Subject: Mirrored medicine cabinet for next year's range

Hello,

We sell bathroom furniture online and want a white mirrored medicine cabinet, with one door, that hangs on the face of the wall. Our customers have older houses with panelled rooms, so it should look traditional. We expect to sell 20,000 a year and can pay 32 euros each, packed. It travels flat, and the customer puts it together with a screwdriver and no glue.

It may be at most 530 mm wide, 550 mm high and 165 mm deep, everything included, and weigh at most 7 kg. We want at least 270 x 270 mm of mirror showing. Inside goes one shelf that can be moved. It holds 5 kg with no more than 2 mm of sag and takes bottles 75 mm across. With the shelf raised, a 250 mm bottle must fit under it. Another 5 kg stands on the cabinet's floor.

Wall studs are at 406 mm centres. Our fixing kit has pan-head screws to ISO 7049, ST4.2, with heads 8 mm across and 3.1 mm high. People lean on these cabinets, so the hanging points must carry 30 kg in all, cabinet included. A child must not be able to lift it off the wall.

The door should open at least 110 degrees. Shut, it must hold against a 100 N tug on its handle. Even so, someone with weak hands should open or shut it with no more than 20 N. The room is steamy, and the cabinet gets wiped with wet cloths.

The maker is a painted-board furniture shop. It has no metalworking of its own, and its everyday router cutter is 7 mm in diameter, which we don't want to change for this job.

Regards,
Purchasing, bathroom range

---

**What the numbers ask for**

The wall fixings carry 300 N, so 150 N each. The shelf and the floor each take 50 N, and someone leaning on the top makes up most of the rest. The door has two demands that pull apart: hold 100 N, yet open with 20 N. Steam rules out raw board edges, and the price rules out much handwork.

**Hanging from the studs**

The studs set the width. If each side panel stands in front of a stud, each panel passes its load straight to a plate on its rear edge. The panels' middles therefore lie 203 mm either side of centre, and the body comes out 430 mm wide. The alternative is a pair of bevelled strips, one on the wall and one on the cabinet. At 15 mm thick they would bring the depth to 164 mm, 1 mm inside the limit, and add two strips to every cabinet. Keyhole plates let into the back need no depth.

The screw heads enter a pocket 5 mm deep in the panel's edge. Two more wall screws go through the back from inside, to keep the cabinet from being lifted off its keyholes.

**A body built round the bottles**

A 75 mm bottle gets a shelf 85 mm deep. The body is 123 mm deep, which leaves room in front of the shelf for the posts and the door. The back adds 3 mm and the top overhangs by 23 mm, giving 149 mm in all.

Shelf pins fit in three rows 64 mm apart. In the top row the shelf's underside is 281 mm above the floor. A 250 mm bottle lifted over the 28 mm front rail has 3 mm to spare.

The shelf is 15 mm MDF, 384 mm long. Under 50 N spread evenly it sags 5WL³/384EI, about 0.6 mm at E = 2,500 MPa.

**Painted board, and a crown**

The traditional look needs a moulded crown, framed sides and a framed door. Melamine chipboard is cheaper per sheet, but its core won't take a clean moulding and every cut edge needs banding. Plywood costs more and its edges need filling. Moisture-resistant MDF moulds cleanly and takes paint on every face, so all the board parts are MDF, finished in white lacquer.

The board comes to about 7 litres, or 5.2 kg. The mirror adds 0.75 kg and the metal about 0.35 kg. A 4 mm mirror and a 6 mm back would add 0.7 kg and use up the 7 kg limit, so both stay at 3 mm.

**An inset door on butt hinges**

A door laid over the front would hide uneven gaps. It would also push the knob about 12 mm beyond the top's edge, where it gets knocked. An inset door keeps the knob 3 mm behind that edge and puts latch and keeper side by side in one plane. The cost is a 2 mm gap all round that shows any error, so the screwed back has to hold the body square.

A concealed hinge needs a 35 mm cup, and so a stile about 50 mm wide. With the other stile to match, the mirror's width drops to 274 mm. Butt hinges let the frame stay 33 mm wide, with 308 x 303 mm of mirror showing. Their pins stand 3 mm in front of the door's face, and the door swings to about 193 degrees. The shut leaves measure 6.5 mm across, so door and post are each cut away by 2.25 mm to keep the 2 mm gap.

The mirror lies in a 6 mm rebate, bedded in silicone, with a backer and eight spring clips behind it. The 7 mm cutter leaves 3.5 mm corners, so the stiles' rebates run on past the glass.

**Holding 100 N and opening with 20 N**

A magnet that holds 100 N needs 100 N to open. A spring bolt separates the two jobs. Its nose lies 2.7 mm under a keeper on the post, with its flat side towards the pull. A small knob turns a two-winged cam that draws the bolt back 6 mm, whichever way the knob goes, in about 45 degrees.

Two springs push with 2.4 N at rest (2 x 0.262 N/mm x 4.5 mm) and 5.5 N drawn. At the end of the turn the wing's lever is 6 mm, so the knob needs 33 N·mm before friction. That is 4.4 N at the rim of a 15 mm knob. When the door is pushed shut, a 25 degree slope on the nose drives the bolt back.

The nose has 1 mm of room under the keeper, so that a door standing slightly proud still latches. A light magnet takes up that looseness and sets the door flush. It is rated at 1.5 kg, so opening takes about 15 N.

**Who makes what**

The shop saws, routes and bores all the board. Both side panels are one piece turned over, and so are the two front rails and the two door rails, which saves set-ups.

Latch case, keeper, bolt and knob come from a zinc die caster. At 20,000 a year the dies are shared over many parts, and one casting gives bearing, guides and spring seats together. Case, keeper and bolt have draft, so that they release from the die. The cam, latch plate and hangers are stamped from steel and zinc plated, and the mirror clips are stamped from stainless strip. The bolt springs are coiled from stainless wire. Hinges, catch, mirror, cam fittings, dowels, pins and screws are bought.

**Glue at the factory, a screwdriver at home**

1. The factory builds the latch: springs into the bolt, case over them, knob through, cam on its square end and peened, plate laid in.
2. It glues each side panel to its post and strips, the crown under the top, and the door frame. Then it fits latch, mirror, clips and door hinge leaves.
3. The buyer joins sides and front rails with cam fittings and dry dowels, then adds base and top the same way.
4. Shelf, back and hangers follow. The door is offered up open and the hinge pins dropped in. The keeper goes on last.
5. The cabinet is hung on two screws and locked with two more.

**Check against the brief**

- Size: met, 476 x 483 x 149 mm against 530 x 550 x 165 mm.
- Mass: about 6.3 kg against 7 kg, without paint, the thicker shelf or the door's stay, so a finished cabinet is to be weighed.
- Mirror: met, 308 x 303 mm against 270 x 270 mm.
- Bottles: met, with only 3 mm to spare over the front rail, less the shelf's sag.
- Shelf: met when new, 0.6 mm against 2 mm. Lasting load in damp air can bring MDF to about four times that, 2.5 mm, so the shelf must grow from 15 to 18 mm, which gives 1.4 mm. Creep in damp air is to be tested.
- Floor load of 5 kg: to be tested. The base hangs on four bolts with 11 mm of thread in MDF, which is short if the board gets wet.
- 30 kg on the wall: to be tested.
- Lift-off: to be tested. The lower screws block it, but they miss the studs and depend on wall anchors and the 3 mm back.
- Opening angle: met, about 193 degrees against 110.
- Safe stop for the open door: missed. There is no separate stop. The door ends against the post's corner, and a push at the knob then levers on the hinges at 13 to 1. That could tear the door off, glass and all, so before release it needs a stay that stops it short of the post, at 110 degrees or more, and holds against such a push. The model doesn't have this stay yet. Still to be worked out are the push it must bear, how far from the hinges it should pull, whether its screws hold in the MDF, and how it folds into the 22 mm between door and shelf.
- 100 N tug: to be tested. The pull acts about 10 mm from the keeper's heel and the screws are 6 mm from it, so each of the two screws sees about 80 N.
- 20 N to open: to be tested. The catch's rating gives a pull of about 15 N, and turning the knob takes 4.4 N at its rim before friction. If the pull passes 20 N, the catch must be lighter.
- 20 N to shut: to be tested. I estimate 3 to 4 N greased. If the grease is washed out and friction passes about 0.5, the slope can lock, and the knob must be turned to shut the door.
- Steam and wet cloths: to be tested. The board resists moisture but isn't waterproof, and a chip in the paint lets water in. The mirror's silvered edge and the plated steel need the same test.
- Flat pack, no glue: met.
- 7 mm cutter: met in the routed inside corners, none under 3.5 mm in radius. The crown's 16 mm cove needs a moulding cutter, and the shop must be asked if it has one.
- Price: not costed. Quotes for all parts, work and packing must be set against the 32 euros before release. MDF throughout, repeated pieces, bought hinges and home assembly serve it.

design.py (build123d, millimetres) builds the pieces and their assembly, and ends with product, the parts list, where each made piece names the folder of its shop programs. Its other words: bodies: what moves as one, the first standing still; joins: how the copies of a body hold; joints: a tree, each at 0 in the pose drawn; after: joints that move first; holds_by: the pair that keeps a setting, or hand, or load; stops: copies that meet at the end of a range; followers: pushed along until they touch; springs: their two ends; order: each copy with the way it comes from, and how far; show: about six seconds of the product at work; stands: false if it is held, hung or bolted down; mounted: what a wall, door or bench holds; carries: the load of its use; yearly: how many are made in a year; spec: the ratings, loads, sizes and flows of such a product.

FILE: design.py
"""Mirrored medicine cabinet: a flat-pack MDF body, an inset mirror door and a die-cast turn latch."""
from math import asin, atan, degrees, pi, radians, tan

from build123d import *


# Body: the rear edges lie at y = 0
HEIGHT, WIDTH = 483, 476
BOARD, THIN = 15, 3  # sheets of moisture-resistant MDF
OVERHANG, PLINTH = 23, 7  # of top and base, beyond the body
BODY_W, BODY_D = WIDTH - 2 * OVERHANG, 123
TOP_D, BASE_W, BASE_D = BODY_D + OVERHANG, BODY_W + 2 * PLINTH, BODY_D + PLINTH
CROWN_H, CROWN_IN = 24, 26  # the crown lies on the body, so far in from its face
CROWN_STEP, CROWN_STEP_H, CROWN_OUT, CROWN_FILLET = 3, 7, 20, 3
COVE_FOOT, COVE_R = 7, 16
BODY_H = HEIGHT - 2 * BOARD - CROWN_H
MID, FRONT, CROWN_Z = BOARD + BODY_H / 2, -BODY_D, BOARD + BODY_H
POST, RAIL = 26, 28  # widths of uprights and rails
PANEL, TONGUE = 18, 10  # thickness of side panels and front rails, and the post's lap on the panel's inner face
PANEL_D, INSIDE = BODY_D - POST, BODY_W / 2 - THIN - PANEL
PANEL_X = INSIDE + PANEL / 2  # the hangers meet wall studs at 406 mm (16 in) centres
OPEN_W, OPEN_H = BODY_W - 2 * POST, BODY_H - 2 * RAIL
EASE, NOSING, CORNER = 0.5, 1.5, 2  # eased seams; rounded edges and corners of top and base
ROUTER_R = 3.5  # what the cutter leaves in inside corners

# Joints of the body
PILOT, CLEAR, SCREW_HEAD = 2.1, 3.4, 6  # for 3 mm wood screws
PROUD, SUNK = 0.3, 0.1  # a screw's head in a thin leaf or strike, and in a cast flange
DOWEL, DOWEL_L, DOWEL_BORE = 6, 25, 14.5
DOWEL_SHORT = 9  # what enters the face of base or crown
CAM_D, CAM_H, CAM_REACH, CAM_LOCK = 15, 13, 24, 85  # 15 mm furniture cam, 24 mm bolt; turned so far it is tight
CAM_BORE, STUD_BORE, STUD_THREAD, STUD_L = 8, 5, 6.2, 11
DOWEL_Y, CAM_SPREAD = -PANEL_D / 2, 26
CAM_Y = (DOWEL_Y - CAM_SPREAD, DOWEL_Y + CAM_SPREAD)
RAIL_Z, RAIL_CAM, RAIL_DOWEL = (OPEN_H + RAIL) / 2, -3, 7.5  # a front rail's middle; its cam and dowel, outward from there
FRONT_PINS, RETURN_PINS, PIN_SUNK = (-170, 0, 170), (-90, -35), 0.5  # driven from below, where rail and sides cover the heads
SHELF_ROWS, SUPPORT_D, SUPPORT_COLLAR = (-64, 0, 64), 5, 1.5  # rows on the 32 mm system
SHELF_W, SHELF_D = 2 * (INSIDE - SUPPORT_COLLAR) - 1, PANEL_D - TONGUE - 2
BACK_W, BACK_H = BODY_W - 2 * THIN, HEIGHT - 2 * THIN
HANGER_W, HANGER_L, HANGER_T, HANGER_PITCH, HANGER_UP = 16, 46, 2, 32, 128
KEY_EYE, KEY_SLOT, KEY_RISE, KEY_ROOM, KEY_DEEP = 8.5, 4.5, 9, 10, 5  # keyhole and pocket for an ISO 7049 ST4.2 wall screw, head 8 x 3.1
NOTCH_X, NOTCH_L = PANEL_X - HANGER_W / 2 - 0.5, HANGER_L + 2  # the back is cut away round the hangers, and lies flat on the wall
HANGER_ROWS = (HANGER_UP - HANGER_PITCH / 2, HANGER_UP + HANGER_PITCH / 2)
EDGE_SCREWS, SIDE_SCREWS = (-150, 0, 150), (-HANGER_ROWS[1], 0, 88)  # along top and base, and up the sides
LOCK_D, LOCK_X, LOCK_Z = 5, 170, MID + SIDE_SCREWS[0]  # two more wall screws, driven from inside, stop the hung cabinet lifting or swinging
BACK_SCREWS = [(x, MID + z) for x in (-PANEL_X, PANEL_X) for z in SIDE_SCREWS]
BACK_SCREWS += [(x, z) for x in EDGE_SCREWS for z in (BOARD / 2 + 1, HEIGHT - BOARD / 2 - 1)]
HANGER_SCREWS = [(x, MID + z) for x in (-PANEL_X, PANEL_X) for z in HANGER_ROWS]

# Door
GAP, FRAME, LIP = 2, 33, 5  # LIP: the frame in front of the glass
DOOR_W, DOOR_H = OPEN_W - 2 * GAP, OPEN_H - 2 * GAP
SIGHT_W, SIGHT_H = DOOR_W - 2 * FRAME, DOOR_H - 2 * FRAME
GLASS, REBATE, GLASS_ROOM, BACKER_ROOM = 3, 6, 1, 1.4
PANE_W, PANE_H = SIGHT_W + 2 * (REBATE - GLASS_ROOM), SIGHT_H + 2 * (REBATE - GLASS_ROOM)
STILE_REBATE = SIGHT_H + 2 * (REBATE + ROUTER_R - GLASS_ROOM)  # runs on to clear the glass's corners
DOOR_DOWELS = (-1.5, 9)  # outward from the rail's middle
CLIP_W, CLIP_T, CLIP_R, CLIP_HEEL, CLIP_TOE = 10, 0.4, 1.6, 5, 17
CLIP_SET, CLIP_SPREAD, CLIP_FREE = 7, 90, 4  # FREE: degrees by which the toe presses on the backer
CLIP_DROP = BOARD - LIP - GLASS - THIN
CATCH_UP, CATCH_HOLES, CATCH_EAR, CATCH_D, POLE_OUT, POLE_H = 55, (-12, 12), 3, 10, 0.8, 7
CATCH_SET = 4.4  # the screws stand at the front ends of their slots, so that a slam cannot shift the catch
STRIKE_T, STRIKE_IN, STRIKE_HOLES = 1.2, 8, (-10.5, 10.5)

# Hinges
HINGE_L, BARREL, KNUCKLES, HINGE_UP, HINGE_PROUD = 47, 6.5, 6, 128, 3
LEAF_W, LEAF_T, HINGE_PIN, HINGE_HOLES = 16, 1.2, 4, (-15, 15)
MORTISE, MORTISE_L, MORTISE_W = (BARREL - GAP) / 2, HINGE_L + 0.5, LEAF_W + 0.5 - HINGE_PROUD
HINGE_X, HINGE_Y = (OPEN_W - GAP) / 2, FRONT - HINGE_PROUD
HINGE_SCREWS = [z + dz for z in (-HINGE_UP, HINGE_UP) for dz in HINGE_HOLES]
SWING = 180 + 2 * degrees(atan(HINGE_PROUD / (POST + GAP / 2 - EASE)))  # the door meets the post's corner

# Latch: z stands out of the door, on the knob's axis
CASE_W, KEEPER_W, LATCH_L, FLANGE = 29, 12, 47, 2.5
HOOD_H, HOOD_FOOT, HOOD_TOP, HOOD_LEAN, KEEPER_LEAN = 10, 28, 25, 0.9, 2.5
LATCH_SCREW_X, LATCH_SCREW_Y = 8.5, 19
BEAD_W, BEAD_H = 4.5, 0.8  # along the keeper's mouth
KNOB_D, KNOB_T, KNOB_Z, NECK_D, COLLAR_D = 15, 6, 17, 6, 9
LATCH_X, KEEPER_X = (CASE_W - DOOR_W) / 2, -(OPEN_W + KEEPER_W) / 2
DRAFT, PLAY, WALL, ROOT_R = 2, 0.2, 1.5, 0.3
ROOM_W, ROOM_L, ROOF = 25.6, 23.6, HOOD_H - WALL  # the case's hollow
PLATE_T, PLATE_L, PLATE_HOLE = 1, 26.6, 7  # back plate
BORE_D, SPINDLE_D, BOSS_D, SQUARE, PEEN_D, PEEN_H = 5.5, 5.3, 8, 3.6, 5.2, 0.7
STROKE, BOLT_Z, SOLE_Z, SKID_END, SKID_W = 6, 3.4, PLATE_T + PLAY / 2, -12, 6
NOSE_W, NOSE_OUT, NOSE_LAND, NOSE_DRAFT, LEAD_IN = 10, 5.8, 0.5, 3, 25
BOLT_END = ROOM_W / 2 - BOLT_Z * tan(radians(DRAFT))  # where the case's walls stop the bolt
BOLT_W, BOLT_H, NOSE_TIP = ROOM_L - 0.9, ROOF - PLAY - BOLT_Z, -CASE_W / 2 - NOSE_OUT
KEEPER_ROOF = BOLT_Z + BOLT_H + 1  # a door that stands a little proud still latches
WING, WING_W, HUB_D, WING_T = 8.5, 3.6, 8, 1.5
BOSS_Z = BOLT_Z - PLAY
WING_Z = BOSS_Z - PLAY - WING_T
TURN = degrees(asin(STROKE / WING))  # the knob's turn until the bolt's tail is home
SPRING_D, SPRING_WIRE, SPRING_COILS, SPRING_FREE = 3.5, 0.35, 16, 20.5
SPRING_Y, SPRING_Z, NEST_L = 7.7, ROOF - ROOT_R - SPRING_D / 2, 16.4  # each spring is wedged into a nest in the bolt
SPRING_SEAT = -(STROKE + NEST_L) / 2
SPRING_END = SPRING_SEAT + NEST_L - 2 * PLAY  # the case's ribs lift the springs off the nests' far ends
RIB_Z, RIB_LEAD, RIB_SLOT = BOLT_Z + 2 * PLAY, 0.8, 1.65

X, Y, Z = Vector(1, 0, 0), Vector(0, 1, 0), Vector(0, 0, 1)
C, MIN, MAX = Align.CENTER, Align.MIN, Align.MAX
UP, DOWN = (C, C, MIN), (C, C, MAX)


def bore(d, depth, way, mouths):
    """Flat-bottomed holes in the piece being built."""
    with Locations(*[Plane(mouth, z_dir=way) for mouth in mouths]):
        Cylinder(d / 2, depth, align=UP, mode=Mode.SUBTRACT)


def ledge(width, depth):
    """A board with rounded front corners and a nosing on its upper edge."""
    with BuildPart() as board:
        Box(width, depth, BOARD, align=(C, MAX, MIN))
        fillet(edges().filter_by(Axis.Z).group_by(Axis.Y)[0], CORNER)
        fillet(edges().group_by(Axis.Z)[-1].sort_by(Axis.Y)[:-1], NOSING)
    return board.part


def strip(width, thickness, height):
    """A frame member whose face, at y = 0, has eased edges."""
    with BuildPart() as member:
        Box(width, thickness, height, align=(C, MIN, C))
        chamfer(edges().group_by(Axis.Y)[0], EASE)
    return member.part


def make_top_board():
    with BuildPart() as top:
        add(ledge(WIDTH, TOP_D))
        bore(PILOT, 14, -Y, [(x, 0, BOARD / 2 - 1) for x in EDGE_SCREWS])
    return top.part


def make_base_board():
    with BuildPart() as base:
        add(ledge(BASE_W, BASE_D))
        bore(STUD_BORE, STUD_L + 1, -Z, [(x, y, BOARD) for x in (-PANEL_X, PANEL_X) for y in CAM_Y])
        bore(DOWEL, DOWEL_SHORT + 1, -Z, [(x, DOWEL_Y, BOARD) for x in (-PANEL_X, PANEL_X)])
        bore(PILOT, 14, -Y, [(x, 0, BOARD / 2 + 1) for x in EDGE_SCREWS])
    return base.part


def crown(start, end):
    """A length of crown along x, the body's face at y = 0; an end that isn't at x = 0 is mitred."""
    with BuildPart() as length:
        with BuildSketch(Plane.YZ):
            with BuildLine():
                foot, head = (-COVE_FOOT, CROWN_STEP_H), (-CROWN_OUT, CROWN_H - CROWN_FILLET)
                Polyline(head, (-CROWN_OUT, CROWN_H), (CROWN_IN, CROWN_H), (CROWN_IN, 0), (-CROWN_STEP, 0), (-CROWN_STEP, CROWN_STEP_H), foot)
                RadiusArc(foot, head, -COVE_R)
            make_face()
        extrude(amount=WIDTH, both=True)
        split(bisect_by=Plane((start, 0, 0), z_dir=X - Y * bool(start)))
        split(bisect_by=Plane((end, 0, 0), z_dir=-X - Y * bool(end)))
    return length.part


def crown_return(hand):
    with BuildPart() as length:
        add(crown(*sorted((0, hand * BODY_D))))
        line = BODY_W / 2 - PANEL_X
        bore(STUD_BORE, STUD_L + 1, Z, [(-hand * y, line, 0) for y in CAM_Y])
        bore(DOWEL, DOWEL_SHORT + 1, Z, [(-hand * DOWEL_Y, line, 0)])
    return length.part


def make_crown_front():
    return crown(-BODY_W / 2, BODY_W / 2)


def make_crown_left():
    return crown_return(1)


def make_crown_right():
    return crown_return(-1)


def make_side_panel():
    """Inner face at x = 0. Both ends are alike, so that it serves left and right."""
    with BuildPart() as panel:
        Box(PANEL, PANEL_D, BODY_H, align=(MAX, MAX, C))
        for s in (-1, 1):
            end = s * BODY_H / 2
            bore(CAM_D + PLAY, CAM_H + 0.5, -X, [(0, y, end - s * CAM_REACH) for y in CAM_Y])
            bore(CAM_BORE, CAM_REACH, -s * Z, [(-PANEL / 2, y, end) for y in CAM_Y])
            bore(DOWEL, DOWEL_L - DOWEL_SHORT + 2, -s * Z, [(-PANEL / 2, DOWEL_Y, end)])
            bore(PILOT, 20, -Y, [(-PANEL / 2, 0, s * z) for z in HANGER_ROWS])
            bore(PILOT, 14, -Y, [(-PANEL / 2, 0, s * z) for z in SIDE_SCREWS[1:]])
        with BuildSketch(Plane.XZ):  # room for the wall screw's head
            with Locations((-PANEL / 2, -HANGER_UP), (-PANEL / 2, HANGER_UP)):
                SlotCenterToCenter(KEY_RISE, KEY_ROOM, rotation=90)
        extrude(amount=KEY_DEEP, mode=Mode.SUBTRACT)
        bore(SUPPORT_D, 9.5, -X, [(0, y, z) for y in CAM_Y for z in SHELF_ROWS])
    return panel.part


def make_side_upright():
    return strip(POST, THIN, BODY_H)


def make_side_rail():
    return strip(PANEL_D - POST, THIN, RAIL)


def post():
    """Inner face at x = 0, front at y = 0."""
    with BuildPart() as upright:
        Box(POST, POST + TONGUE, BODY_H, align=(MAX, MIN, C))  # sawn in one piece from 36 mm board
        with Locations((-POST, POST, 0)):  # rebate for the side
            Box(PANEL + THIN, TONGUE, BODY_H, align=(MIN, MIN, C), mode=Mode.SUBTRACT)
        long = edges().filter_by(Axis.Z)
        chamfer(long.group_by(Axis.Y)[0] + long.group_by(Axis.X)[0].group_by(Axis.Y)[-1], EASE)
        bore(DOWEL, DOWEL_BORE, -X, [(0, PANEL / 2, s * (RAIL_Z + RAIL_DOWEL)) for s in (-1, 1)])
        bore(STUD_BORE, STUD_L + 1, -X, [(0, PANEL / 2, s * (RAIL_Z + RAIL_CAM)) for s in (-1, 1)])
    return upright.part


def make_left_post():
    with BuildPart() as upright:
        add(post())
        bore(PILOT, 11, Y, [(-KEEPER_W / 2, 0, z) for z in (-LATCH_SCREW_Y, LATCH_SCREW_Y)])
        bore(PILOT, 14, -X, [(0, BOARD + STRIKE_T + CATCH_SET, CATCH_UP + z) for z in CATCH_HOLES])
    return upright.part


def make_right_post():
    with BuildPart() as upright:
        add(post())
        with BuildSketch(Plane.YZ):  # hinge mortises
            with Locations((0, -HINGE_UP), (0, HINGE_UP)):
                RectangleRounded(2 * MORTISE_W, MORTISE_L, ROUTER_R)
        extrude(amount=-MORTISE, mode=Mode.SUBTRACT)
        bore(PILOT, 16, -X, [(-MORTISE, BOARD / 2, z) for z in HINGE_SCREWS])
    return upright.part


def make_front_rail():
    """The door lies on its -z side."""
    with BuildPart() as rail:
        add(strip(OPEN_W, PANEL, RAIL))
        for s in (-1, 1):
            end = s * OPEN_W / 2
            bore(CAM_D + PLAY, CAM_H + 0.5, -Y, [(end - s * CAM_REACH, PANEL, RAIL_CAM)])
            bore(CAM_BORE, CAM_REACH, -s * X, [(end, PANEL / 2, RAIL_CAM)])
            bore(DOWEL, DOWEL_BORE, -s * X, [(end, PANEL / 2, RAIL_DOWEL)])
    return rail.part


def make_back():
    with BuildPart() as back:
        Box(BACK_W, THIN, BACK_H, align=(C, MIN, MIN))
        with Locations(*[Plane((x, THIN, z - THIN), z_dir=Y) for x, z in BACK_SCREWS]):
            CounterSinkHole(CLEAR / 2, SCREW_HEAD / 2, counter_sink_angle=90)
        bore(LOCK_D, THIN, Y, [(x, 0, LOCK_Z - THIN) for x in (-LOCK_X, LOCK_X)])
        with BuildSketch(Plane.XZ):  # notches for the hangers
            with Locations(*[(s * BACK_W / 2, MID + HANGER_UP - THIN) for s in (-1, 1)]):
                RectangleRounded(BACK_W - 2 * NOTCH_X, NOTCH_L, ROUTER_R)
        extrude(amount=-THIN, mode=Mode.SUBTRACT)
    return back.part


def make_shelf():
    with BuildPart() as shelf:
        Box(SHELF_W, SHELF_D, BOARD, align=(C, MAX, MIN))
    return shelf.part


def make_hanger():
    with BuildPart() as hanger:
        with BuildSketch():
            RectangleRounded(HANGER_W, HANGER_L, 4)
            SlotCenterToCenter(KEY_RISE, KEY_SLOT, rotation=90, mode=Mode.SUBTRACT)
            with Locations((0, -KEY_RISE / 2)):
                Circle(KEY_EYE / 2, mode=Mode.SUBTRACT)
        extrude(amount=HANGER_T)
        with Locations((0, -HANGER_PITCH / 2, HANGER_T), (0, HANGER_PITCH / 2, HANGER_T)):
            CounterSinkHole(CLEAR / 2, SCREW_HEAD / 2, counter_sink_angle=90)
    return hanger.part


def stile():
    """A door stile with the glass on its +x side."""
    with BuildPart() as member:
        add(strip(FRAME, BOARD, DOOR_H))
        with BuildSketch(Plane.XZ.offset(-BOARD)):  # stopped rebate
            with Locations((FRAME / 2, 0)):
                RectangleRounded(2 * REBATE, STILE_REBATE, ROUTER_R)
        extrude(amount=BOARD - LIP, mode=Mode.SUBTRACT)
        bore(DOWEL, DOWEL_BORE, -X, [(FRAME / 2, BOARD / 2, s * ((SIGHT_H + FRAME) / 2 + z)) for s in (-1, 1) for z in DOOR_DOWELS])
        bore(PILOT, 10, -Y, [(FRAME / 2 - REBATE - CLIP_SET, BOARD, z) for z in (-CLIP_SPREAD, CLIP_SPREAD)])
    return member.part


def make_latch_stile():
    with BuildPart() as member:
        add(stile())
        bore(PILOT, 11, Y, [((CASE_W - FRAME) / 2 + x, 0, z) for x in (-LATCH_SCREW_X, LATCH_SCREW_X) for z in (-LATCH_SCREW_Y, LATCH_SCREW_Y)])
        bore(PILOT, 11.5, -Y, [(STRIKE_IN - GAP - FRAME / 2, BOARD, CATCH_UP + z) for z in STRIKE_HOLES])
    return member.part


def make_hinge_stile():
    with BuildPart() as member:
        add(stile())
        with Locations((-FRAME / 2, 0, -HINGE_UP), (-FRAME / 2, 0, HINGE_UP)):  # hinge mortises
            Box(MORTISE, BOARD, MORTISE_L, align=(MIN, MIN, C), mode=Mode.SUBTRACT)
        bore(PILOT, 16, X, [(MORTISE - FRAME / 2, BOARD / 2, z) for z in HINGE_SCREWS])
    return member.part


def make_door_rail():
    """The glass lies on its -z side."""
    with BuildPart() as member:
        add(strip(SIGHT_W, BOARD, FRAME))
        with Locations((0, LIP, -FRAME / 2)):  # rebate
            Box(SIGHT_W, BOARD - LIP, REBATE, align=(C, MIN, MIN), mode=Mode.SUBTRACT)
        for s in (-1, 1):
            bore(DOWEL, DOWEL_BORE, -s * X, [(s * SIGHT_W / 2, BOARD / 2, z) for z in DOOR_DOWELS])
        bore(PILOT, 10, -Y, [(x, BOARD, REBATE + CLIP_SET - FRAME / 2) for x in (-CLIP_SPREAD, CLIP_SPREAD)])
    return member.part


def make_mirror():
    with BuildPart() as glass:
        Box(PANE_W, GLASS, PANE_H, align=(C, MIN, C))
    return glass.part


def make_mirror_backer():
    with BuildPart() as backer:
        Box(SIGHT_W + 2 * REBATE - BACKER_ROOM, THIN, SIGHT_H + 2 * REBATE - BACKER_ROOM, align=(C, MIN, C))
    return backer.part


def make_mirror_clip():
    t, r, web = CLIP_T, CLIP_R, CLIP_SET + CLIP_R
    with BuildPart() as clip:
        with BuildSketch(Plane.YZ):
            Polygon((-CLIP_HEEL, 0), (web, 0), (web, -CLIP_DROP), (CLIP_TOE, -CLIP_DROP), (CLIP_TOE, t - CLIP_DROP),
                    (web + t, t - CLIP_DROP), (web + t, t), (-CLIP_HEEL, t), align=None)
        extrude(amount=CLIP_W / 2, both=True)
        for y, z, radius in ((web, 0, r), (web + t, t - CLIP_DROP, r), (web + t, t, r + t), (web, -CLIP_DROP, r + t)):
            fillet(edges().sort_by_distance((0, y, z))[0], radius)
        Hole(CLEAR / 2)
    return clip.part


def hood(width, lean, screws):
    """Flange and raised box of case or keeper; its left wall leans in by lean."""
    with BuildPart() as body:
        with BuildSketch():
            RectangleRounded(width, LATCH_L, 0.8)
        extrude(amount=FLANGE, taper=DRAFT)
        with BuildSketch(Plane.XY.offset(FLANGE)):
            RectangleRounded(width - 1, HOOD_FOOT, 1.5)
        with BuildSketch(Plane.XY.offset(HOOD_H)):
            with Locations(((lean - HOOD_LEAN) / 2, 0)):
                RectangleRounded(width - lean - HOOD_LEAN, HOOD_TOP, 1.5)
        loft(ruled=True)
        fillet(edges().group_by(Axis.Z)[-1], 1)
        fillet(faces().filter_by(Plane.XY).sort_by(Axis.Z)[1].inner_wires()[0].edges(), ROOT_R)
        with Locations(*[(x, y, FLANGE) for x in screws for y in (-LATCH_SCREW_Y, LATCH_SCREW_Y)]):
            Cone(CLEAR / 2, CLEAR / 2 + 0.1, FLANGE, align=DOWN, mode=Mode.SUBTRACT)
            Cone(0, SCREW_HEAD / 2 + SUNK, SCREW_HEAD / 2 + SUNK, align=DOWN, mode=Mode.SUBTRACT)
    return body.part


def hollow(width, length, height=ROOF):
    with BuildPart() as room:
        with BuildSketch():
            RectangleRounded(width, length, 0.8)
        extrude(amount=height, taper=DRAFT)
        fillet(edges().group_by(Axis.Z)[-1], ROOT_R)
    return room.part


def make_latch_case():
    with BuildPart() as case:
        add(hood(CASE_W, HOOD_LEAN, (-LATCH_SCREW_X, LATCH_SCREW_X)))
        add(hollow(ROOM_W, ROOM_L), mode=Mode.SUBTRACT)
        add(hollow(ROOM_W, PLATE_L + 3 * PLAY, PLATE_T), mode=Mode.SUBTRACT)  # seat of the back plate
        with Locations((-CASE_W / 2, 0, 0)):  # the window that guides the bolt's nose
            add(hollow(4 * WALL, NOSE_W + 3 * PLAY), mode=Mode.SUBTRACT)
        with BuildSketch(Plane.XY.offset(ROOF)):  # the spindle's bearing
            Circle(BOSS_D / 2)
        extrude(amount=BOSS_Z - ROOF, taper=DRAFT)
        fillet(edges(Select.LAST).filter_by(GeomType.CIRCLE).sort_by(Axis.Z)[-1], ROOT_R)
        Hole(BORE_D / 2)
        with BuildPart():  # two ribs take the springs and guide the bolt's tail
            with BuildSketch(Plane.XY.offset(ROOF + ROOT_R)):
                with Locations((SPRING_END, -SPRING_Y), (SPRING_END, SPRING_Y)):
                    Rectangle(ROOM_W / 2 + ROOT_R - SPRING_END, WALL, align=(MIN, C))
            extrude(amount=RIB_Z - ROOF - ROOT_R, taper=DRAFT)
            chamfer(edges().group_by(Axis.Z)[0].group_by(Axis.X)[0], RIB_LEAD)
        fillet(edges(Select.NEW), ROOT_R)
    return case.part

def keeper_shell():
    mouth = KEEPER_W / 2 - HOOD_LEAN
    with BuildPart() as shell:
        add(hood(KEEPER_W, KEEPER_LEAN, (0,)))
        with BuildSketch(Plane.XY.offset(ROOF)):  # bead
            with Locations((mouth, 0)):
                RectangleRounded(BEAD_W, HOOD_TOP, 1.5, align=(MAX, C))
        extrude(amount=WALL + BEAD_H, taper=DRAFT)
        fillet(edges().group_by(Axis.Z)[-1], 0.6)
        split(bisect_by=Plane((mouth, 0, KEEPER_ROOF + ROOT_R), z_dir=-X - Z * tan(radians(LEAD_IN))))  # the lip that meets the nose
    return shell.part

def make_keeper():
    with BuildPart() as keeper:
        add(keeper_shell())
        with Locations((KEEPER_LEAN + 1, 0, 0)):
            add(hollow(KEEPER_W, ROOM_L), mode=Mode.SUBTRACT)
        with Locations((KEEPER_W / 2, 0, 0)):  # pocket for the bolt's nose, under the bead
            add(hollow(2 * BEAD_W + 1, NOSE_W + 5, KEEPER_ROOF), mode=Mode.SUBTRACT)
    return keeper.part


def make_latch_plate():
    """Closes the case, and is the floor that the bolt slides on."""
    with BuildPart() as plate:
        with BuildSketch():
            Rectangle(ROOM_W - 3 * PLAY, PLATE_L)
            Rectangle(CASE_W / 2, NOSE_W - 1, align=(MAX, C))
            fillet(vertices(), 0.8)
            Circle(PLATE_HOLE / 2, mode=Mode.SUBTRACT)
        extrude(amount=PLATE_T)
    return plate.part


def bolt_nose():
    with BuildPart() as nose:
        with BuildSketch():
            with Locations((NOSE_TIP, 0)):
                Rectangle(-NOSE_TIP - BOLT_END + WALL, NOSE_W, align=(MIN, C))
        extrude(amount=BOLT_H, taper=NOSE_DRAFT)
    return nose.part


def make_latch_bolt():
    """Its body's underside lies at z = 0. Guides, cam faces and lead-in are greased with PTFE grease."""
    with BuildPart() as bolt:
        with BuildSketch():
            with Locations((-STROKE / 2, 0)):
                RectangleRounded(2 * BOLT_END - STROKE, BOLT_W, 1)
        extrude(amount=BOLT_H, taper=DRAFT)
        with BuildPart(mode=Mode.SUBTRACT):  # nests for the springs
            with BuildSketch(Plane.XY.offset(SPRING_Z - SPRING_D / 2 - PLAY - BOLT_Z)):
                with Locations((SPRING_SEAT, -SPRING_Y), (SPRING_SEAT, SPRING_Y)):
                    RectangleRounded(NEST_L, SPRING_D + 2 * PLAY, 0.5, align=(MIN, C))
            extrude(amount=BOLT_H, taper=-DRAFT)
            fillet(edges().group_by(Axis.Z)[0], ROOT_R)
        add(bolt_nose())
        with BuildSketch():  # skid that carries the nose on the back plate
            with Locations((SKID_END, 0)):
                RectangleRounded(SKID_END - NOSE_TIP - 1, SKID_W, 0.8, align=(MAX, C))
        extrude(amount=SOLE_Z - BOLT_Z, taper=DRAFT)
        split(bisect_by=Plane((NOSE_TIP, 0, BOLT_H - NOSE_LAND), z_dir=X + Z * tan(radians(LEAD_IN))))  # lead-in, over nose and skid
        with BuildSketch():
            with Locations((-STROKE / 2, 0)):  # slot round the case's bearing
                SlotCenterToCenter(STROKE, BOSS_D + 2 * PLAY)
            with Locations(*[(SPRING_END - STROKE - 1, s * (SPRING_Y - PLAY / 2)) for s in (-1, 1)]):
                RectangleRounded(BOLT_END, RIB_SLOT, 0.5, align=(MIN, C))  # only their outer walls touch the ribs, so that the bolt cannot cock
        extrude(amount=BOLT_H, taper=-DRAFT, mode=Mode.SUBTRACT)
        with BuildSketch():  # heel that the cam's wings push; it carries the tail on the back plate
            with Locations((WING_W / 2, 0)):
                RectangleRounded(BOLT_END - STROKE - WING_W / 2, BOLT_W, 1, align=(MIN, C))
            Circle(HUB_D / 2 + 1, mode=Mode.SUBTRACT)
        extrude(amount=SOLE_Z - BOLT_Z, taper=DRAFT)
    return bolt.part


def make_latch_cam():
    with BuildPart() as cam:
        with BuildSketch():
            SlotCenterToCenter(2 * WING, WING_W, rotation=90)
            Circle(HUB_D / 2)
            fillet(vertices().sort_by_distance((0, 0, 0))[:4], 1)
            RectangleRounded(SQUARE + 0.1, SQUARE + 0.1, 0.5, rotation=45, mode=Mode.SUBTRACT)
        extrude(amount=WING_T)
    return cam.part


def make_knob(peened=True):
    """In the case's coordinates. Its square end is cast long and peened over the cam."""
    collar, shoulder, spindle = HOOD_H + PLAY, WING_Z + WING_T, SPINDLE_D / 2
    neck = [(NECK_D / 2, collar + 1), (NECK_D / 2, KNOB_Z - KNOB_T / 2)]
    rim = [(KNOB_D / 2, KNOB_Z - KNOB_T / 3), (KNOB_D / 2, KNOB_Z + KNOB_T / 12)]
    with BuildPart() as knob:
        with BuildSketch(Plane.XZ):
            with BuildLine():
                top = (0, KNOB_Z + KNOB_T / 2)
                Polyline(top, (0, shoulder), (spindle, shoulder), (spindle, collar), (COLLAR_D / 2, collar), (COLLAR_D / 2, collar + 1), *neck, *rim)
                TangentArc(top, rim[1], tangent=(1, 0))
            make_face()
            for corners, r in ((neck, 1.2), (rim, 1.8)):
                fillet([vertices().sort_by_distance(corner)[0] for corner in corners], r)
        revolve(axis=Axis.Z)
        with BuildSketch(Plane.XY.offset(shoulder)) as square:
            RectangleRounded(SQUARE, SQUARE, 0.5, rotation=45)
        extrude(amount=-WING_T - (0 if peened else pi * PEEN_D**2 / 4 * PEEN_H / square.sketch.area))
        if peened:
            with Locations((0, 0, WING_Z)):
                Cylinder(PEEN_D / 2, PEEN_H, align=DOWN)
    return knob.part


def make_bolt_spring():
    with BuildPart() as spring:
        Cylinder(SPRING_D / 2, SPRING_END - SPRING_SEAT, align=UP)
        Hole(SPRING_D / 2 - SPRING_WIRE)
    return spring.part


# Bought parts


def turned(*outline, cross=None):
    """A round part from its half section; cross is the height of a face with a cross recess."""
    with BuildPart() as part:
        with BuildSketch(Plane.XZ):
            Polygon(*outline, align=None)
        revolve(axis=Axis.Z)
        if cross is not None:
            with BuildSketch(Plane.XY.offset(cross)):
                Rectangle(3.2, 0.8)
                Rectangle(0.8, 3.2)
            extrude(amount=-1.2, taper=12, mode=Mode.SUBTRACT)
    return part.part


def make_wood_screw(length):
    return turned((0, -length), (0.1, -length), (1.5, 3.6 - length), (1.5, -1.5), (SCREW_HEAD / 2, 0), (0, 0), cross=0)


def make_pan_screw(length):
    return turned((0, -length), (0.3, -length), (1.45, 2.3 - length), (1.45, 0), (2.75, 0), (2.75, 1.4), (1.8, 2.4), (0, 2.4), cross=2.4)


def make_crown_pin():
    return turned((0, -35), (0.9, -32.2), (0.9, -1.9), (1.3, -0.9), (1.3, 0), (0, 0))


def make_dowel():
    with BuildPart() as dowel:
        Cylinder(DOWEL / 2, DOWEL_L)
        chamfer(edges().filter_by(GeomType.CIRCLE), 1)
    return dowel.part


def make_shelf_support():
    with BuildPart() as pin:
        with Locations((0, 0, -7.5)):
            Cylinder(SUPPORT_D / 2, 16, align=UP)
        chamfer(edges().filter_by(GeomType.CIRCLE), 0.5)
        Cylinder(3.5, SUPPORT_COLLAR, align=UP)
    return pin.part


def make_cam_bolt():
    return turned((0, -STUD_L), (STUD_THREAD / 2, -STUD_L), (STUD_THREAD / 2, 0), (3.75, 0), (3.75, 1.5), (3, 1.5), (3, 14.9), (2, 15.9),
                  (2, 19.9), (3.4, 20.4), (3.4, 21.6), (2.6, 22.4), (0, 22.4), cross=22.4)


def make_joint_cam():
    with BuildPart() as cam:
        Cylinder(CAM_D / 2, CAM_H, align=DOWN)
        with Locations((1.1, 0, -3)):  # off-centre track that draws the bolt's head in
            Cylinder(5, CAM_H, align=DOWN, mode=Mode.SUBTRACT)
        with BuildSketch(Plane.XZ):  # slot for the bolt's neck
            with Locations((3, -PANEL / 2)):
                Rectangle(CAM_D / 2, 4.6, align=(MIN, C))
        revolve(axis=Axis.Z, revolution_arc=200, mode=Mode.SUBTRACT)
        bore(7.4, CAM_D, X, [(0, 0, -PANEL / 2)])  # mouth, open below
        with Locations((0, 0, -PANEL / 2)):
            Box(CAM_D, 7.4, CAM_H, align=(MIN, C, MAX), mode=Mode.SUBTRACT)
        Box(7.5, 1.3, 4.4, mode=Mode.SUBTRACT)
        Box(1.3, 7.5, 4.4, mode=Mode.SUBTRACT)
    return cam.part


def leaf(side):
    """Half of a shut hinge: the pin lies along z, the leaf's back faces side * x."""
    pitch = HINGE_L / KNUCKLES
    with BuildPart() as half:
        with Locations((side * (BARREL - LEAF_T) / 2, BARREL / 2 + PLAY, 0)):
            Box(LEAF_T, LEAF_W - BARREL / 2 - PLAY, HINGE_L, align=(C, MIN, C))
        fillet(edges().filter_by(Axis.X).group_by(Axis.Y)[-1], ROUTER_R)
        with Locations(*[(0, 0, side * (HINGE_L / 2 - (k + 0.5) * pitch)) for k in range(0, KNUCKLES, 2)]):
            Cylinder(BARREL / 2, pitch - PLAY)
            with Locations((side * (BARREL - LEAF_T) / 2, 0, 0)):
                Box(LEAF_T, BARREL, pitch - PLAY, align=(C, MIN, C))
        with Locations(*[Plane((side * (BARREL / 2 - LEAF_T), HINGE_PROUD + BOARD / 2, z), z_dir=-side * X) for z in HINGE_HOLES]):
            CounterSinkHole(CLEAR / 2, 2.7, LEAF_T, counter_sink_angle=90)
        Hole(HINGE_PIN / 2 + 0.05)
    return half.part


def make_post_leaf():
    return leaf(1)


def make_door_leaf():
    return leaf(-1)


def make_hinge_pin():
    return turned((0, PLAY - HINGE_L), (HINGE_PIN / 2, PLAY - HINGE_L), (HINGE_PIN / 2, 0), (2.6, 0), (2.4, 0.6), (0, 0.6))


def make_catch_housing():
    with BuildPart() as housing:
        with Locations((0, POLE_OUT, 0)):
            Box(32, CATCH_D - POLE_OUT, CATCH_EAR, align=(C, MIN, MIN))
            fillet(edges().filter_by(Axis.Z), 3)
            Box(15, CATCH_D - POLE_OUT, STRIKE_IN + POLE_H / 2 + 2, align=(C, MIN, MIN))
        with BuildSketch():
            with Locations(*[(x, CATCH_SET + 1) for x in CATCH_HOLES]):
                SlotOverall(5, 3.5, rotation=90)
        extrude(amount=CATCH_EAR, mode=Mode.SUBTRACT)
        with Locations((0, 0, STRIKE_IN)):
            Box(11.4, CATCH_D - 1.4, POLE_H + 2 * PLAY, align=(C, MIN, C), mode=Mode.SUBTRACT)
    return housing.part


def make_catch_magnet():
    with BuildPart() as magnet:
        with Locations((0, 0, STRIKE_IN)):
            Box(11, CATCH_D - 1.4, POLE_H, align=(C, MIN, C))
            Box(11, 2, POLE_H - 2, align=(C, MIN, C), mode=Mode.SUBTRACT)  # the magnet lies back between its poles
    return magnet.part


def make_strike():
    with BuildPart() as strike:
        with BuildSketch():
            RectangleRounded(12, 30, 2)
        extrude(amount=STRIKE_T)
        with Locations(*[(0, y, STRIKE_T) for y in STRIKE_HOLES]):
            CounterSinkHole(CLEAR / 2, 2.7, counter_sink_angle=90)
    return strike.part


# Places. Those of the right side are the left side's, turned over.
FORWARD, REARWARD, INWARD, OVER = Rot(90, 0, 0), Rot(90, 0, 0) * Rot(0, 180, 0), Rot(0, 90, 0), Rot(0, 180, 0)
SIDES = [Pos(-INSIDE, 0, MID), Pos(INSIDE, 0, MID) * OVER]
SKINS = [side * Pos(-PANEL - THIN, 0, 0) * Rot(0, 0, -90) for side in SIDES]
POSTS = [side * Pos(POST - PANEL - THIN, FRONT, 0) for side in SIDES]
DOOR = Pos(0, FRONT, MID)
LATCH, KEEPER = DOOR * Pos(LATCH_X, 0, 0) * FORWARD, DOOR * Pos(KEEPER_X, 0, 0) * FORWARD
HINGES = [Pos(HINGE_X, HINGE_Y, MID + z) for z in (-HINGE_UP, HINGE_UP)]
CATCH = Pos(-OPEN_W / 2, FRONT + BOARD + STRIKE_T, MID + CATCH_UP) * INWARD
STRIKE = DOOR * Pos(STRIKE_IN - OPEN_W / 2, BOARD, CATCH_UP) * REARWARD
CLIPS = [DOOR * Pos(0, BOARD, 0) * REARWARD * Rot(0, 0, 90 * k) * Pos(x, -sight / 2 - REBATE - CLIP_SET, 0)
         for k, sight in enumerate((SIGHT_H, SIGHT_W) * 2) for x in (-CLIP_SPREAD, CLIP_SPREAD)]
ENDS = [Pos(0, 0, BOARD), Pos(0, 0, CROWN_Z) * OVER]
CAMS = [Plane((s * INSIDE, y, MID + e * (BODY_H / 2 - CAM_REACH)), e * Z, -s * X) for e in (-1, 1) for s in (-1, 1) for y in CAM_Y]  # x points at the bolt
CAMS += [Plane((s * (OPEN_W / 2 - CAM_REACH), FRONT + PANEL, MID + e * (RAIL_Z + RAIL_CAM)), s * X, Y) for s in (-1, 1) for e in (-1, 1)]

if __name__ == "__main__":
    panel, upright, side_rail, front_rail, door_rail = make_side_panel(), make_side_upright(), make_side_rail(), make_front_rail(), make_door_rail()
    hanger, clip, spring = make_hanger(), make_mirror_clip(), make_bolt_spring()
    post_leaf, door_leaf, hinge_pin = make_post_leaf(), make_door_leaf(), make_hinge_pin()
    dowel, pin, support, cam_bolt, joint_cam = make_dowel(), make_crown_pin(), make_shelf_support(), make_cam_bolt(), make_joint_cam()
    screw_12, screw_16, screw_20, pan_9, pan_16 = make_wood_screw(12), make_wood_screw(16), make_wood_screw(20), make_pan_screw(9.5), make_pan_screw(16)
    assembly = Compound(children=[
        Location() * make_base_board(),  # Base board-1
        Pos(0, 0, HEIGHT - BOARD) * make_top_board(),  # Top board-1
        Pos(0, FRONT, CROWN_Z) * make_crown_front(),  # Crown front-1
        Pos(-BODY_W / 2, 0, CROWN_Z) * Rot(0, 0, -90) * make_crown_left(),  # Crown left-1
        Pos(BODY_W / 2, 0, CROWN_Z) * Rot(0, 0, 90) * make_crown_right(),  # Crown right-1
        *[Pos(x, FRONT + PANEL / 2, CROWN_Z + PIN_SUNK) * OVER * pin for x in FRONT_PINS],  # Crown pin
        *[Pos(x, y, CROWN_Z + PIN_SUNK) * OVER * pin for x in (-PANEL_X, PANEL_X) for y in RETURN_PINS],  # Crown pin
        *[side * panel for side in SIDES],  # Side panel
        *[skin * Pos(POST / 2, 0, 0) * upright for skin in SKINS],  # Side upright
        *[skin * Pos((PANEL_D + POST) / 2, 0, s * RAIL_Z) * side_rail for skin in SKINS for s in (-1, 1)],  # Side rail
        POSTS[0] * make_left_post(),  # Left post-1
        POSTS[1] * make_right_post(),  # Right post-1
        *[DOOR * Rot(0, a, 0) * Pos(0, 0, RAIL_Z) * front_rail for a in (180, 0)],  # Front rail
        *[DOOR * Pos(s * OPEN_W / 2, PANEL / 2, e * (RAIL_Z + RAIL_DOWEL)) * INWARD * dowel for s in (-1, 1) for e in (-1, 1)],  # Dowel
        *[end * Pos(x, DOWEL_Y, DOWEL_L / 2 - DOWEL_SHORT) * dowel for end in ENDS for x in (-PANEL_X, PANEL_X)],  # Dowel
        *[DOOR * Pos(s * SIGHT_W / 2, BOARD / 2, e * ((SIGHT_H + FRAME) / 2 + z)) * INWARD * dowel for s in (-1, 1) for e in (-1, 1) for z in DOOR_DOWELS],  # Dowel
        *[cam.location * Pos(CAM_REACH, 0, -PANEL / 2) * Rot(0, -90, 0) * cam_bolt for cam in CAMS],  # Cam bolt
        *[cam.location * Rot(0, 0, -CAM_LOCK) * joint_cam for cam in CAMS],  # Joint cam
        *[side * Pos(0, y, 0) * INWARD * support for side in SIDES for y in CAM_Y],  # Shelf support
        Pos(0, -1, MID + SUPPORT_D / 2) * make_shelf(),  # Shelf-1
        Pos(0, 0, THIN) * make_back(),  # Back-1
        *[Pos(x, THIN, z) * REARWARD * screw_16 for x, z in BACK_SCREWS],  # Back screw
        *[Pos(x, 0, MID + HANGER_UP) * REARWARD * hanger for x in (-PANEL_X, PANEL_X)],  # Hanger
        *[Pos(x, HANGER_T, z) * REARWARD * screw_20 for x, z in HANGER_SCREWS],  # Hanger screw
        CATCH * make_catch_housing(),  # Catch housing-1
        CATCH * make_catch_magnet(),  # Catch magnet-1
        *[CATCH * Pos(x, CATCH_SET, CATCH_EAR) * pan_16 for x in CATCH_HOLES],  # Catch screw
        DOOR * Pos(-(SIGHT_W + FRAME) / 2, 0, 0) * make_latch_stile(),  # Latch stile-1
        DOOR * Pos((SIGHT_W + FRAME) / 2, 0, 0) * OVER * make_hinge_stile(),  # Hinge stile-1
        *[DOOR * Rot(0, a, 0) * Pos(0, 0, (SIGHT_H + FRAME) / 2) * door_rail for a in (180, 0)],  # Door rail
        DOOR * Pos(0, LIP, 0) * make_mirror(),  # Mirror-1
        DOOR * Pos(0, LIP + GLASS, 0) * make_mirror_backer(),  # Mirror backer-1
        *[place * clip for place in CLIPS],  # Mirror clip
        *[place * Pos(0, 0, CLIP_T) * pan_9 for place in CLIPS],  # Clip screw
        STRIKE * make_strike(),  # Strike-1
        *[STRIKE * Pos(0, y, STRIKE_T + PROUD) * screw_12 for y in STRIKE_HOLES],  # Strike screw
        *[place * post_leaf for place in HINGES],  # Post leaf
        *[place * door_leaf for place in HINGES],  # Door leaf
        *[place * Pos(0, 0, (HINGE_L - PLAY) / 2) * hinge_pin for place in HINGES],  # Hinge pin
        *[DOOR * Pos(HINGE_X + s * (BARREL / 2 - LEAF_T - PROUD), BOARD / 2, z) * Rot(0, -90 * s, 0) * screw_16 for s in (-1, 1) for z in HINGE_SCREWS],  # Hinge screw
        LATCH * make_latch_case(),  # Latch case-1
        LATCH * make_knob(),  # Knob-1
        LATCH * Pos(0, 0, WING_Z) * make_latch_cam(),  # Latch cam-1
        LATCH * Pos(0, 0, BOLT_Z) * make_latch_bolt(),  # Latch bolt-1
        *[LATCH * Pos(SPRING_SEAT, y, SPRING_Z) * INWARD * spring for y in (-SPRING_Y, SPRING_Y)],  # Bolt spring
        LATCH * make_latch_plate(),  # Latch plate-1
        KEEPER * make_keeper(),  # Keeper-1
        *[LATCH * Pos(x, y, FLANGE - SUNK) * screw_12 for x in (-LATCH_SCREW_X, LATCH_SCREW_X) for y in (-LATCH_SCREW_Y, LATCH_SCREW_Y)],  # Latch screw
        *[KEEPER * Pos(0, y, FLANGE - SUNK) * screw_12 for y in (-LATCH_SCREW_Y, LATCH_SCREW_Y)],  # Latch screw
    ])


def copies(name, *numbers):
    """copies("Dowel", 1, 4) names Dowel-1 to Dowel-4."""
    return [f"{name}-{n}" for n in range(numbers[0], numbers[-1] + 1)]


def made(material, finish, *names, **more):
    return {name: {"folder": name.lower().replace(" ", "_"), "material": material, "finish": finish, **more} for name in names}


def bought(name, material, finish, grams, **more):
    return {"bought": name, "material": material, "finish": finish, "grams": grams, **more}


def put(names, way=None, travel=40, **more):
    names = [names] if isinstance(names, str) else names
    return {"put": names, **({"from": list(way), "travel": travel} if way else {}), **more}


def side_group(name, n, upright, way):
    return {"group": name, "steps": [put(f"Side panel-{n}"), put(upright, -Y), put(f"Side upright-{n}", way), put(copies("Side rail", 2 * n - 1, 2 * n), way),
                                     put(copies("Dowel", 2 * n - 1, 2 * n), -way), put(copies("Cam bolt", 2 * n + 7, 2 * n + 8), -way)]}


def lock_cams(first, last):
    return [put(f"Joint cam-{n}", cam.z_dir, turn={"at": list(cam.origin), "axis": list(cam.z_dir), "angle": CAM_LOCK})
            for n, cam in enumerate(CAMS[first - 1:last], first)]


HINGE = "loose-pin butt hinge 47 x 32 x 1.2, six knuckles, flat tip, chromed steel, 6 kg a pair"
MAGNET = "light magnetic catch 32 x 10, 1.5 kg"
SPRINGS = [[list((LATCH * Pos(x, y, SPRING_Z)).position) for x in (SPRING_SEAT, SPRING_END)] for y in (-SPRING_Y, SPRING_Y)]

product = {
    "name": "Mirrored bathroom medicine cabinet",
    "yearly": 20000,

    "pieces": {
        # The MDF is the moisture-resistant grade, sanded, primed and lacquered
        **made("MDF", "white paint", "Base board", "Top board", "Crown front", "Crown left", "Crown right", "Side panel", "Side upright", "Side rail",
               "Left post", "Right post", "Front rail", "Shelf", "Back", "Latch stile", "Hinge stile", "Door rail", "Mirror backer"),
        **made("steel DC01", "zinc steel", "Hanger", "Latch cam", "Latch plate"),
        **made("stainless spring steel 301", "stainless steel", "Mirror clip", flexible=True),
        **made("zinc", "chrome", "Latch case", "Keeper", "Latch bolt"),
        **made("zinc", "chrome", "Knob", set=True),
        **made("stainless steel 304", "stainless steel", "Bolt spring"),
        "Mirror": bought(f"tempered mirror glass {PANE_W:g} x {PANE_H:g} x {GLASS}, ground edges", "glass", "chrome", 745),
        # Two leaves and a pin are bought as one hinge, and housing, magnet and strike as one catch
        "Post leaf": bought("fixed leaf of " + HINGE, "chromed steel", "chrome", 8),
        "Door leaf": bought("moving leaf of " + HINGE, "chromed steel", "chrome", 8),
        "Hinge pin": bought("pin of " + HINGE, "chromed steel", "chrome", 4.7),
        "Catch housing": bought(MAGNET, "abs", "white plastic", 1.7),
        "Catch magnet": bought(MAGNET, "ferrite magnet between mild steel poles", "zinc steel", 3.5),
        "Strike": bought("strike plate 30 x 12 of the magnetic catch", "mild steel", "zinc steel", 3.2),
        "Cam bolt": bought("cam connector bolt 24, wood thread, 5 mm hole, for 15 mm cam", "zinc steel", "zinc steel", 6.5,
                           threads=[{"male": True, "d": STUD_THREAD, "pitch": -2.2, "from": [0, 0, 0], "to": [0, 0, -STUD_L]}]),
        "Joint cam": bought("cabinet cam fitting 15 x 13, board 18, for bolt 24 or 34, zinc", "zinc", "zinc", 7.9),
        "Dowel": bought("wood dowel 6 x 25, beech, fluted", "beech", "beech", 0.47),
        "Crown pin": bought("nail 1.8 x 35, lost head 2.6, steel", "mild steel wire", "bright steel", 0.7),
        "Shelf support": bought("shelf support pin 5 x 16, steel, 15 kg", "mild steel", "nickel", 2.7),
        "Latch screw": {"bought": "WOOD 3x12", "finish": "chrome"},
        "Strike screw": {"bought": "WOOD 3x12"},
        "Hinge screw": {"bought": "WOOD 3x16"},
        "Back screw": {"bought": "WOOD 3x16"},
        "Hanger screw": {"bought": "WOOD 3x20"},
        "Clip screw": {"bought": "TAPPING 2.9x9.5"},
        "Catch screw": {"bought": "TAPPING 2.9x16"},
    },
    "bodies": {
        "cabinet": ["Base board-1"],
        "door": ["Latch stile-1", "Hinge stile-1", "Mirror-1", "Mirror backer-1", "Strike-1", "Latch case-1", "Latch plate-1", *copies("Door rail", 1, 2),
                 *copies("Dowel", 9, 16), *copies("Mirror clip", 1, 8), *copies("Clip screw", 1, 8), *copies("Strike screw", 1, 2),
                 *copies("Door leaf", 1, 2), *copies("Hinge screw", 1, 4), *copies("Latch screw", 1, 4), *copies("Bolt spring", 1, 2)],
        "knob": ["Knob-1", "Latch cam-1"],
        "bolt": ["Latch bolt-1"],
    },
    "joins": [
        *[[f"Crown {part}-1", "Top board-1", "glue"] for part in ("front", "left", "right")],
        ["Crown front-1", "Crown left-1", "glue"], ["Crown front-1", "Crown right-1", "glue"],
        ["Left post-1", "Side panel-1", "glue"], ["Right post-1", "Side panel-2", "glue"],
        *[[f"Side upright-{n}", f"Side panel-{n}", "glue"] for n in (1, 2)],
        *[[f"Side rail-{k + 1}", f"Side panel-{k // 2 + 1}", "glue"] for k in range(4)],
        *[[f"Dowel-{k + 1}", ("Left post-1", "Right post-1")[k // 2], "glue"] for k in range(4)],  # dry in the front rails
        *[[f"Dowel-{k + 5}", into, "glue"] for k, into in enumerate(("Base board-1", "Base board-1", "Crown right-1", "Crown left-1"))],  # dry in the sides
        *[[f"Dowel-{k + 9}", into, "glue"] for k in range(8) for into in (("Latch stile-1", "Hinge stile-1")[k // 4], f"Door rail-{k // 2 % 2 + 1}")],
        *[["Mirror-1", frame, "glue"] for frame in ("Latch stile-1", "Hinge stile-1", *copies("Door rail", 1, 2))],
        *[["Shelf-1", support, "rests"] for support in copies("Shelf support", 1, 4)],
        *[[f"Hinge pin-{n}", f"Post leaf-{n}", "rests"] for n in (1, 2)],
        ["Knob-1", "Latch cam-1", "stake"],
    ],
    "joints": [
        # The knob is turned only to open: pushed shut, the greased lead-in drives the bolt back. The magnet holds the door as well as the bolt
        {"name": "door", "type": "hinge", "on": "cabinet", "moves": "door", "at": [HINGE_X, HINGE_Y, MID], "axis": [0, 0, 1], "range": [0, SWING],
         "after": {"knob": TURN}, "holds_by": ["Latch bolt-1", "Keeper-1"]},
        {"name": "knob", "type": "hinge", "on": "door", "moves": "knob", "at": [LATCH_X, FRONT, MID], "axis": [0, 1, 0], "range": [-TURN, TURN]},
        {"name": "bolt", "type": "slide", "on": "door", "moves": "bolt", "at": [LATCH_X, FRONT - BOLT_Z, MID], "axis": [1, 0, 0], "range": [0, STROKE]},
    ],
    "followers": [{"joint": "bolt", "between": ["Latch bolt-1", "Latch cam-1"], "toward": -1}],
    "stops": [
        {"joint": "door", "at": 0, "between": ["Strike-1", "Catch magnet-1"]},
        {"joint": "door", "at": SWING, "between": ["Hinge stile-1", "Right post-1"]},
        *[{"joint": "bolt", "at": at, "between": ["Latch bolt-1", "Latch case-1"]} for at in (0, STROKE)],  # through the cam, STROKE stops the knob too
    ],
    "springs": [{"copy": f"Bolt spring-{k + 1}", "from": ["bolt", seat], "to": ["door", end]} for k, (seat, end) in enumerate(SPRINGS)],
    "order": [
        # At the factory, but for the cam bolts. Bolt, spindle and cam are greased as they go in; the crown is glued up in a jig.
        {"group": "latch", "steps": [put("Latch bolt-1"), put(copies("Bolt spring", 1, 2), -Y), put("Latch case-1", -Y), put("Knob-1", -Y),
                                     put("Latch cam-1", Y), put("Latch plate-1", Y)]},
        side_group("left side", 1, "Left post-1", -X),
        side_group("right side", 2, "Right post-1", X),
        {"group": "top", "steps": [put("Top board-1"), put("Crown front-1", -Z), put(["Crown left-1", "Crown right-1"], -Z), put(copies("Crown pin", 1, 7), -Z),
                                   put(copies("Dowel", 7, 8), -Z), put(copies("Cam bolt", 5, 8), -Z)]},
        {"group": "base", "steps": [put("Base board-1"), put(copies("Dowel", 5, 6), Z), put(copies("Cam bolt", 1, 4), Z)]},
        {"group": "door", "steps": [put("Latch stile-1"), put(copies("Dowel", 9, 12), X), put(copies("Door rail", 1, 2), X), put(copies("Dowel", 13, 16), X),
                                    put("Hinge stile-1", X), put("@latch", -Y), put(copies("Latch screw", 1, 4), -Y),
                                    put("Mirror-1", Y), put("Mirror backer-1", Y), put(copies("Mirror clip", 1, 8), Y),
                                    put(copies("Clip screw", 1, 8), Y), put("Strike-1", Y), put(copies("Strike screw", 1, 2), Y),
                                    put(copies("Door leaf", 1, 2), X), put(copies("Hinge screw", 1, 4), X)]},
        put("@left side"), put(["Catch housing-1", "Catch magnet-1"], X), put(copies("Catch screw", 1, 2), X),
        # By the buyer, without glue
        put(copies("Front rail", 1, 2), X), put("@right side", X), *lock_cams(9, 12), put("@base", -Z), put("@top", Z), *lock_cams(1, 8),
        put(copies("Shelf support", 1, 2), X), put(copies("Shelf support", 3, 4), -X), put("Shelf-1", Z),
        put("Back-1", Y), put(copies("Back screw", 1, len(BACK_SCREWS)), Y), put(copies("Hanger", 1, 2), Y), put(copies("Hanger screw", 1, 4), Y),
        put(copies("Post leaf", 1, 2), -X), put(copies("Hinge screw", 5, 8), -X),
        put("@door", -Y, turn={"at": [HINGE_X, HINGE_Y, MID], "axis": [0, 0, 1], "angle": 90}), put(copies("Hinge pin", 1, 2), Z, 50),
        put("Keeper-1", -Y), put(copies("Latch screw", 5, 6), -Y),
    ],
    "show": [
        {"move": {"knob": TURN}, "seconds": 0.7}, {"move": {"door": 115}, "seconds": 1.8}, {"move": {"knob": 0}, "seconds": 0.5},
        {"move": {"knob": -TURN}, "seconds": 0.7}, {"move": {"door": 0}, "seconds": 1.8}, {"move": {"knob": 0}, "seconds": 0.5},
    ],
    "carries": [{"on": ["Shelf-1"], "newtons": 50}, {"on": ["Base board-1"], "newtons": 50},
                {"on": ["Top board-1"], "newtons": 140}],  # with the cabinet's own weight, the wall fixings' 30 kg
    "stands": False,
    "mounted": [*copies("Hanger", 1, 2), "Back-1"],  # hung on two wall screws and locked by two through the back; these four are left out
    "spec": {"size": [WIDTH, 152, HEIGHT], "grams": 6100,
             "work": [{"drive": "knob", "by": "finger", "out": "bolt", "travel": STROKE}],
             "loads": [{"joint": "knob", "newton_metres": 0.5}, {"on": "Knob-1", "newtons": 100, "way": [0, -1, 0]}]},
}
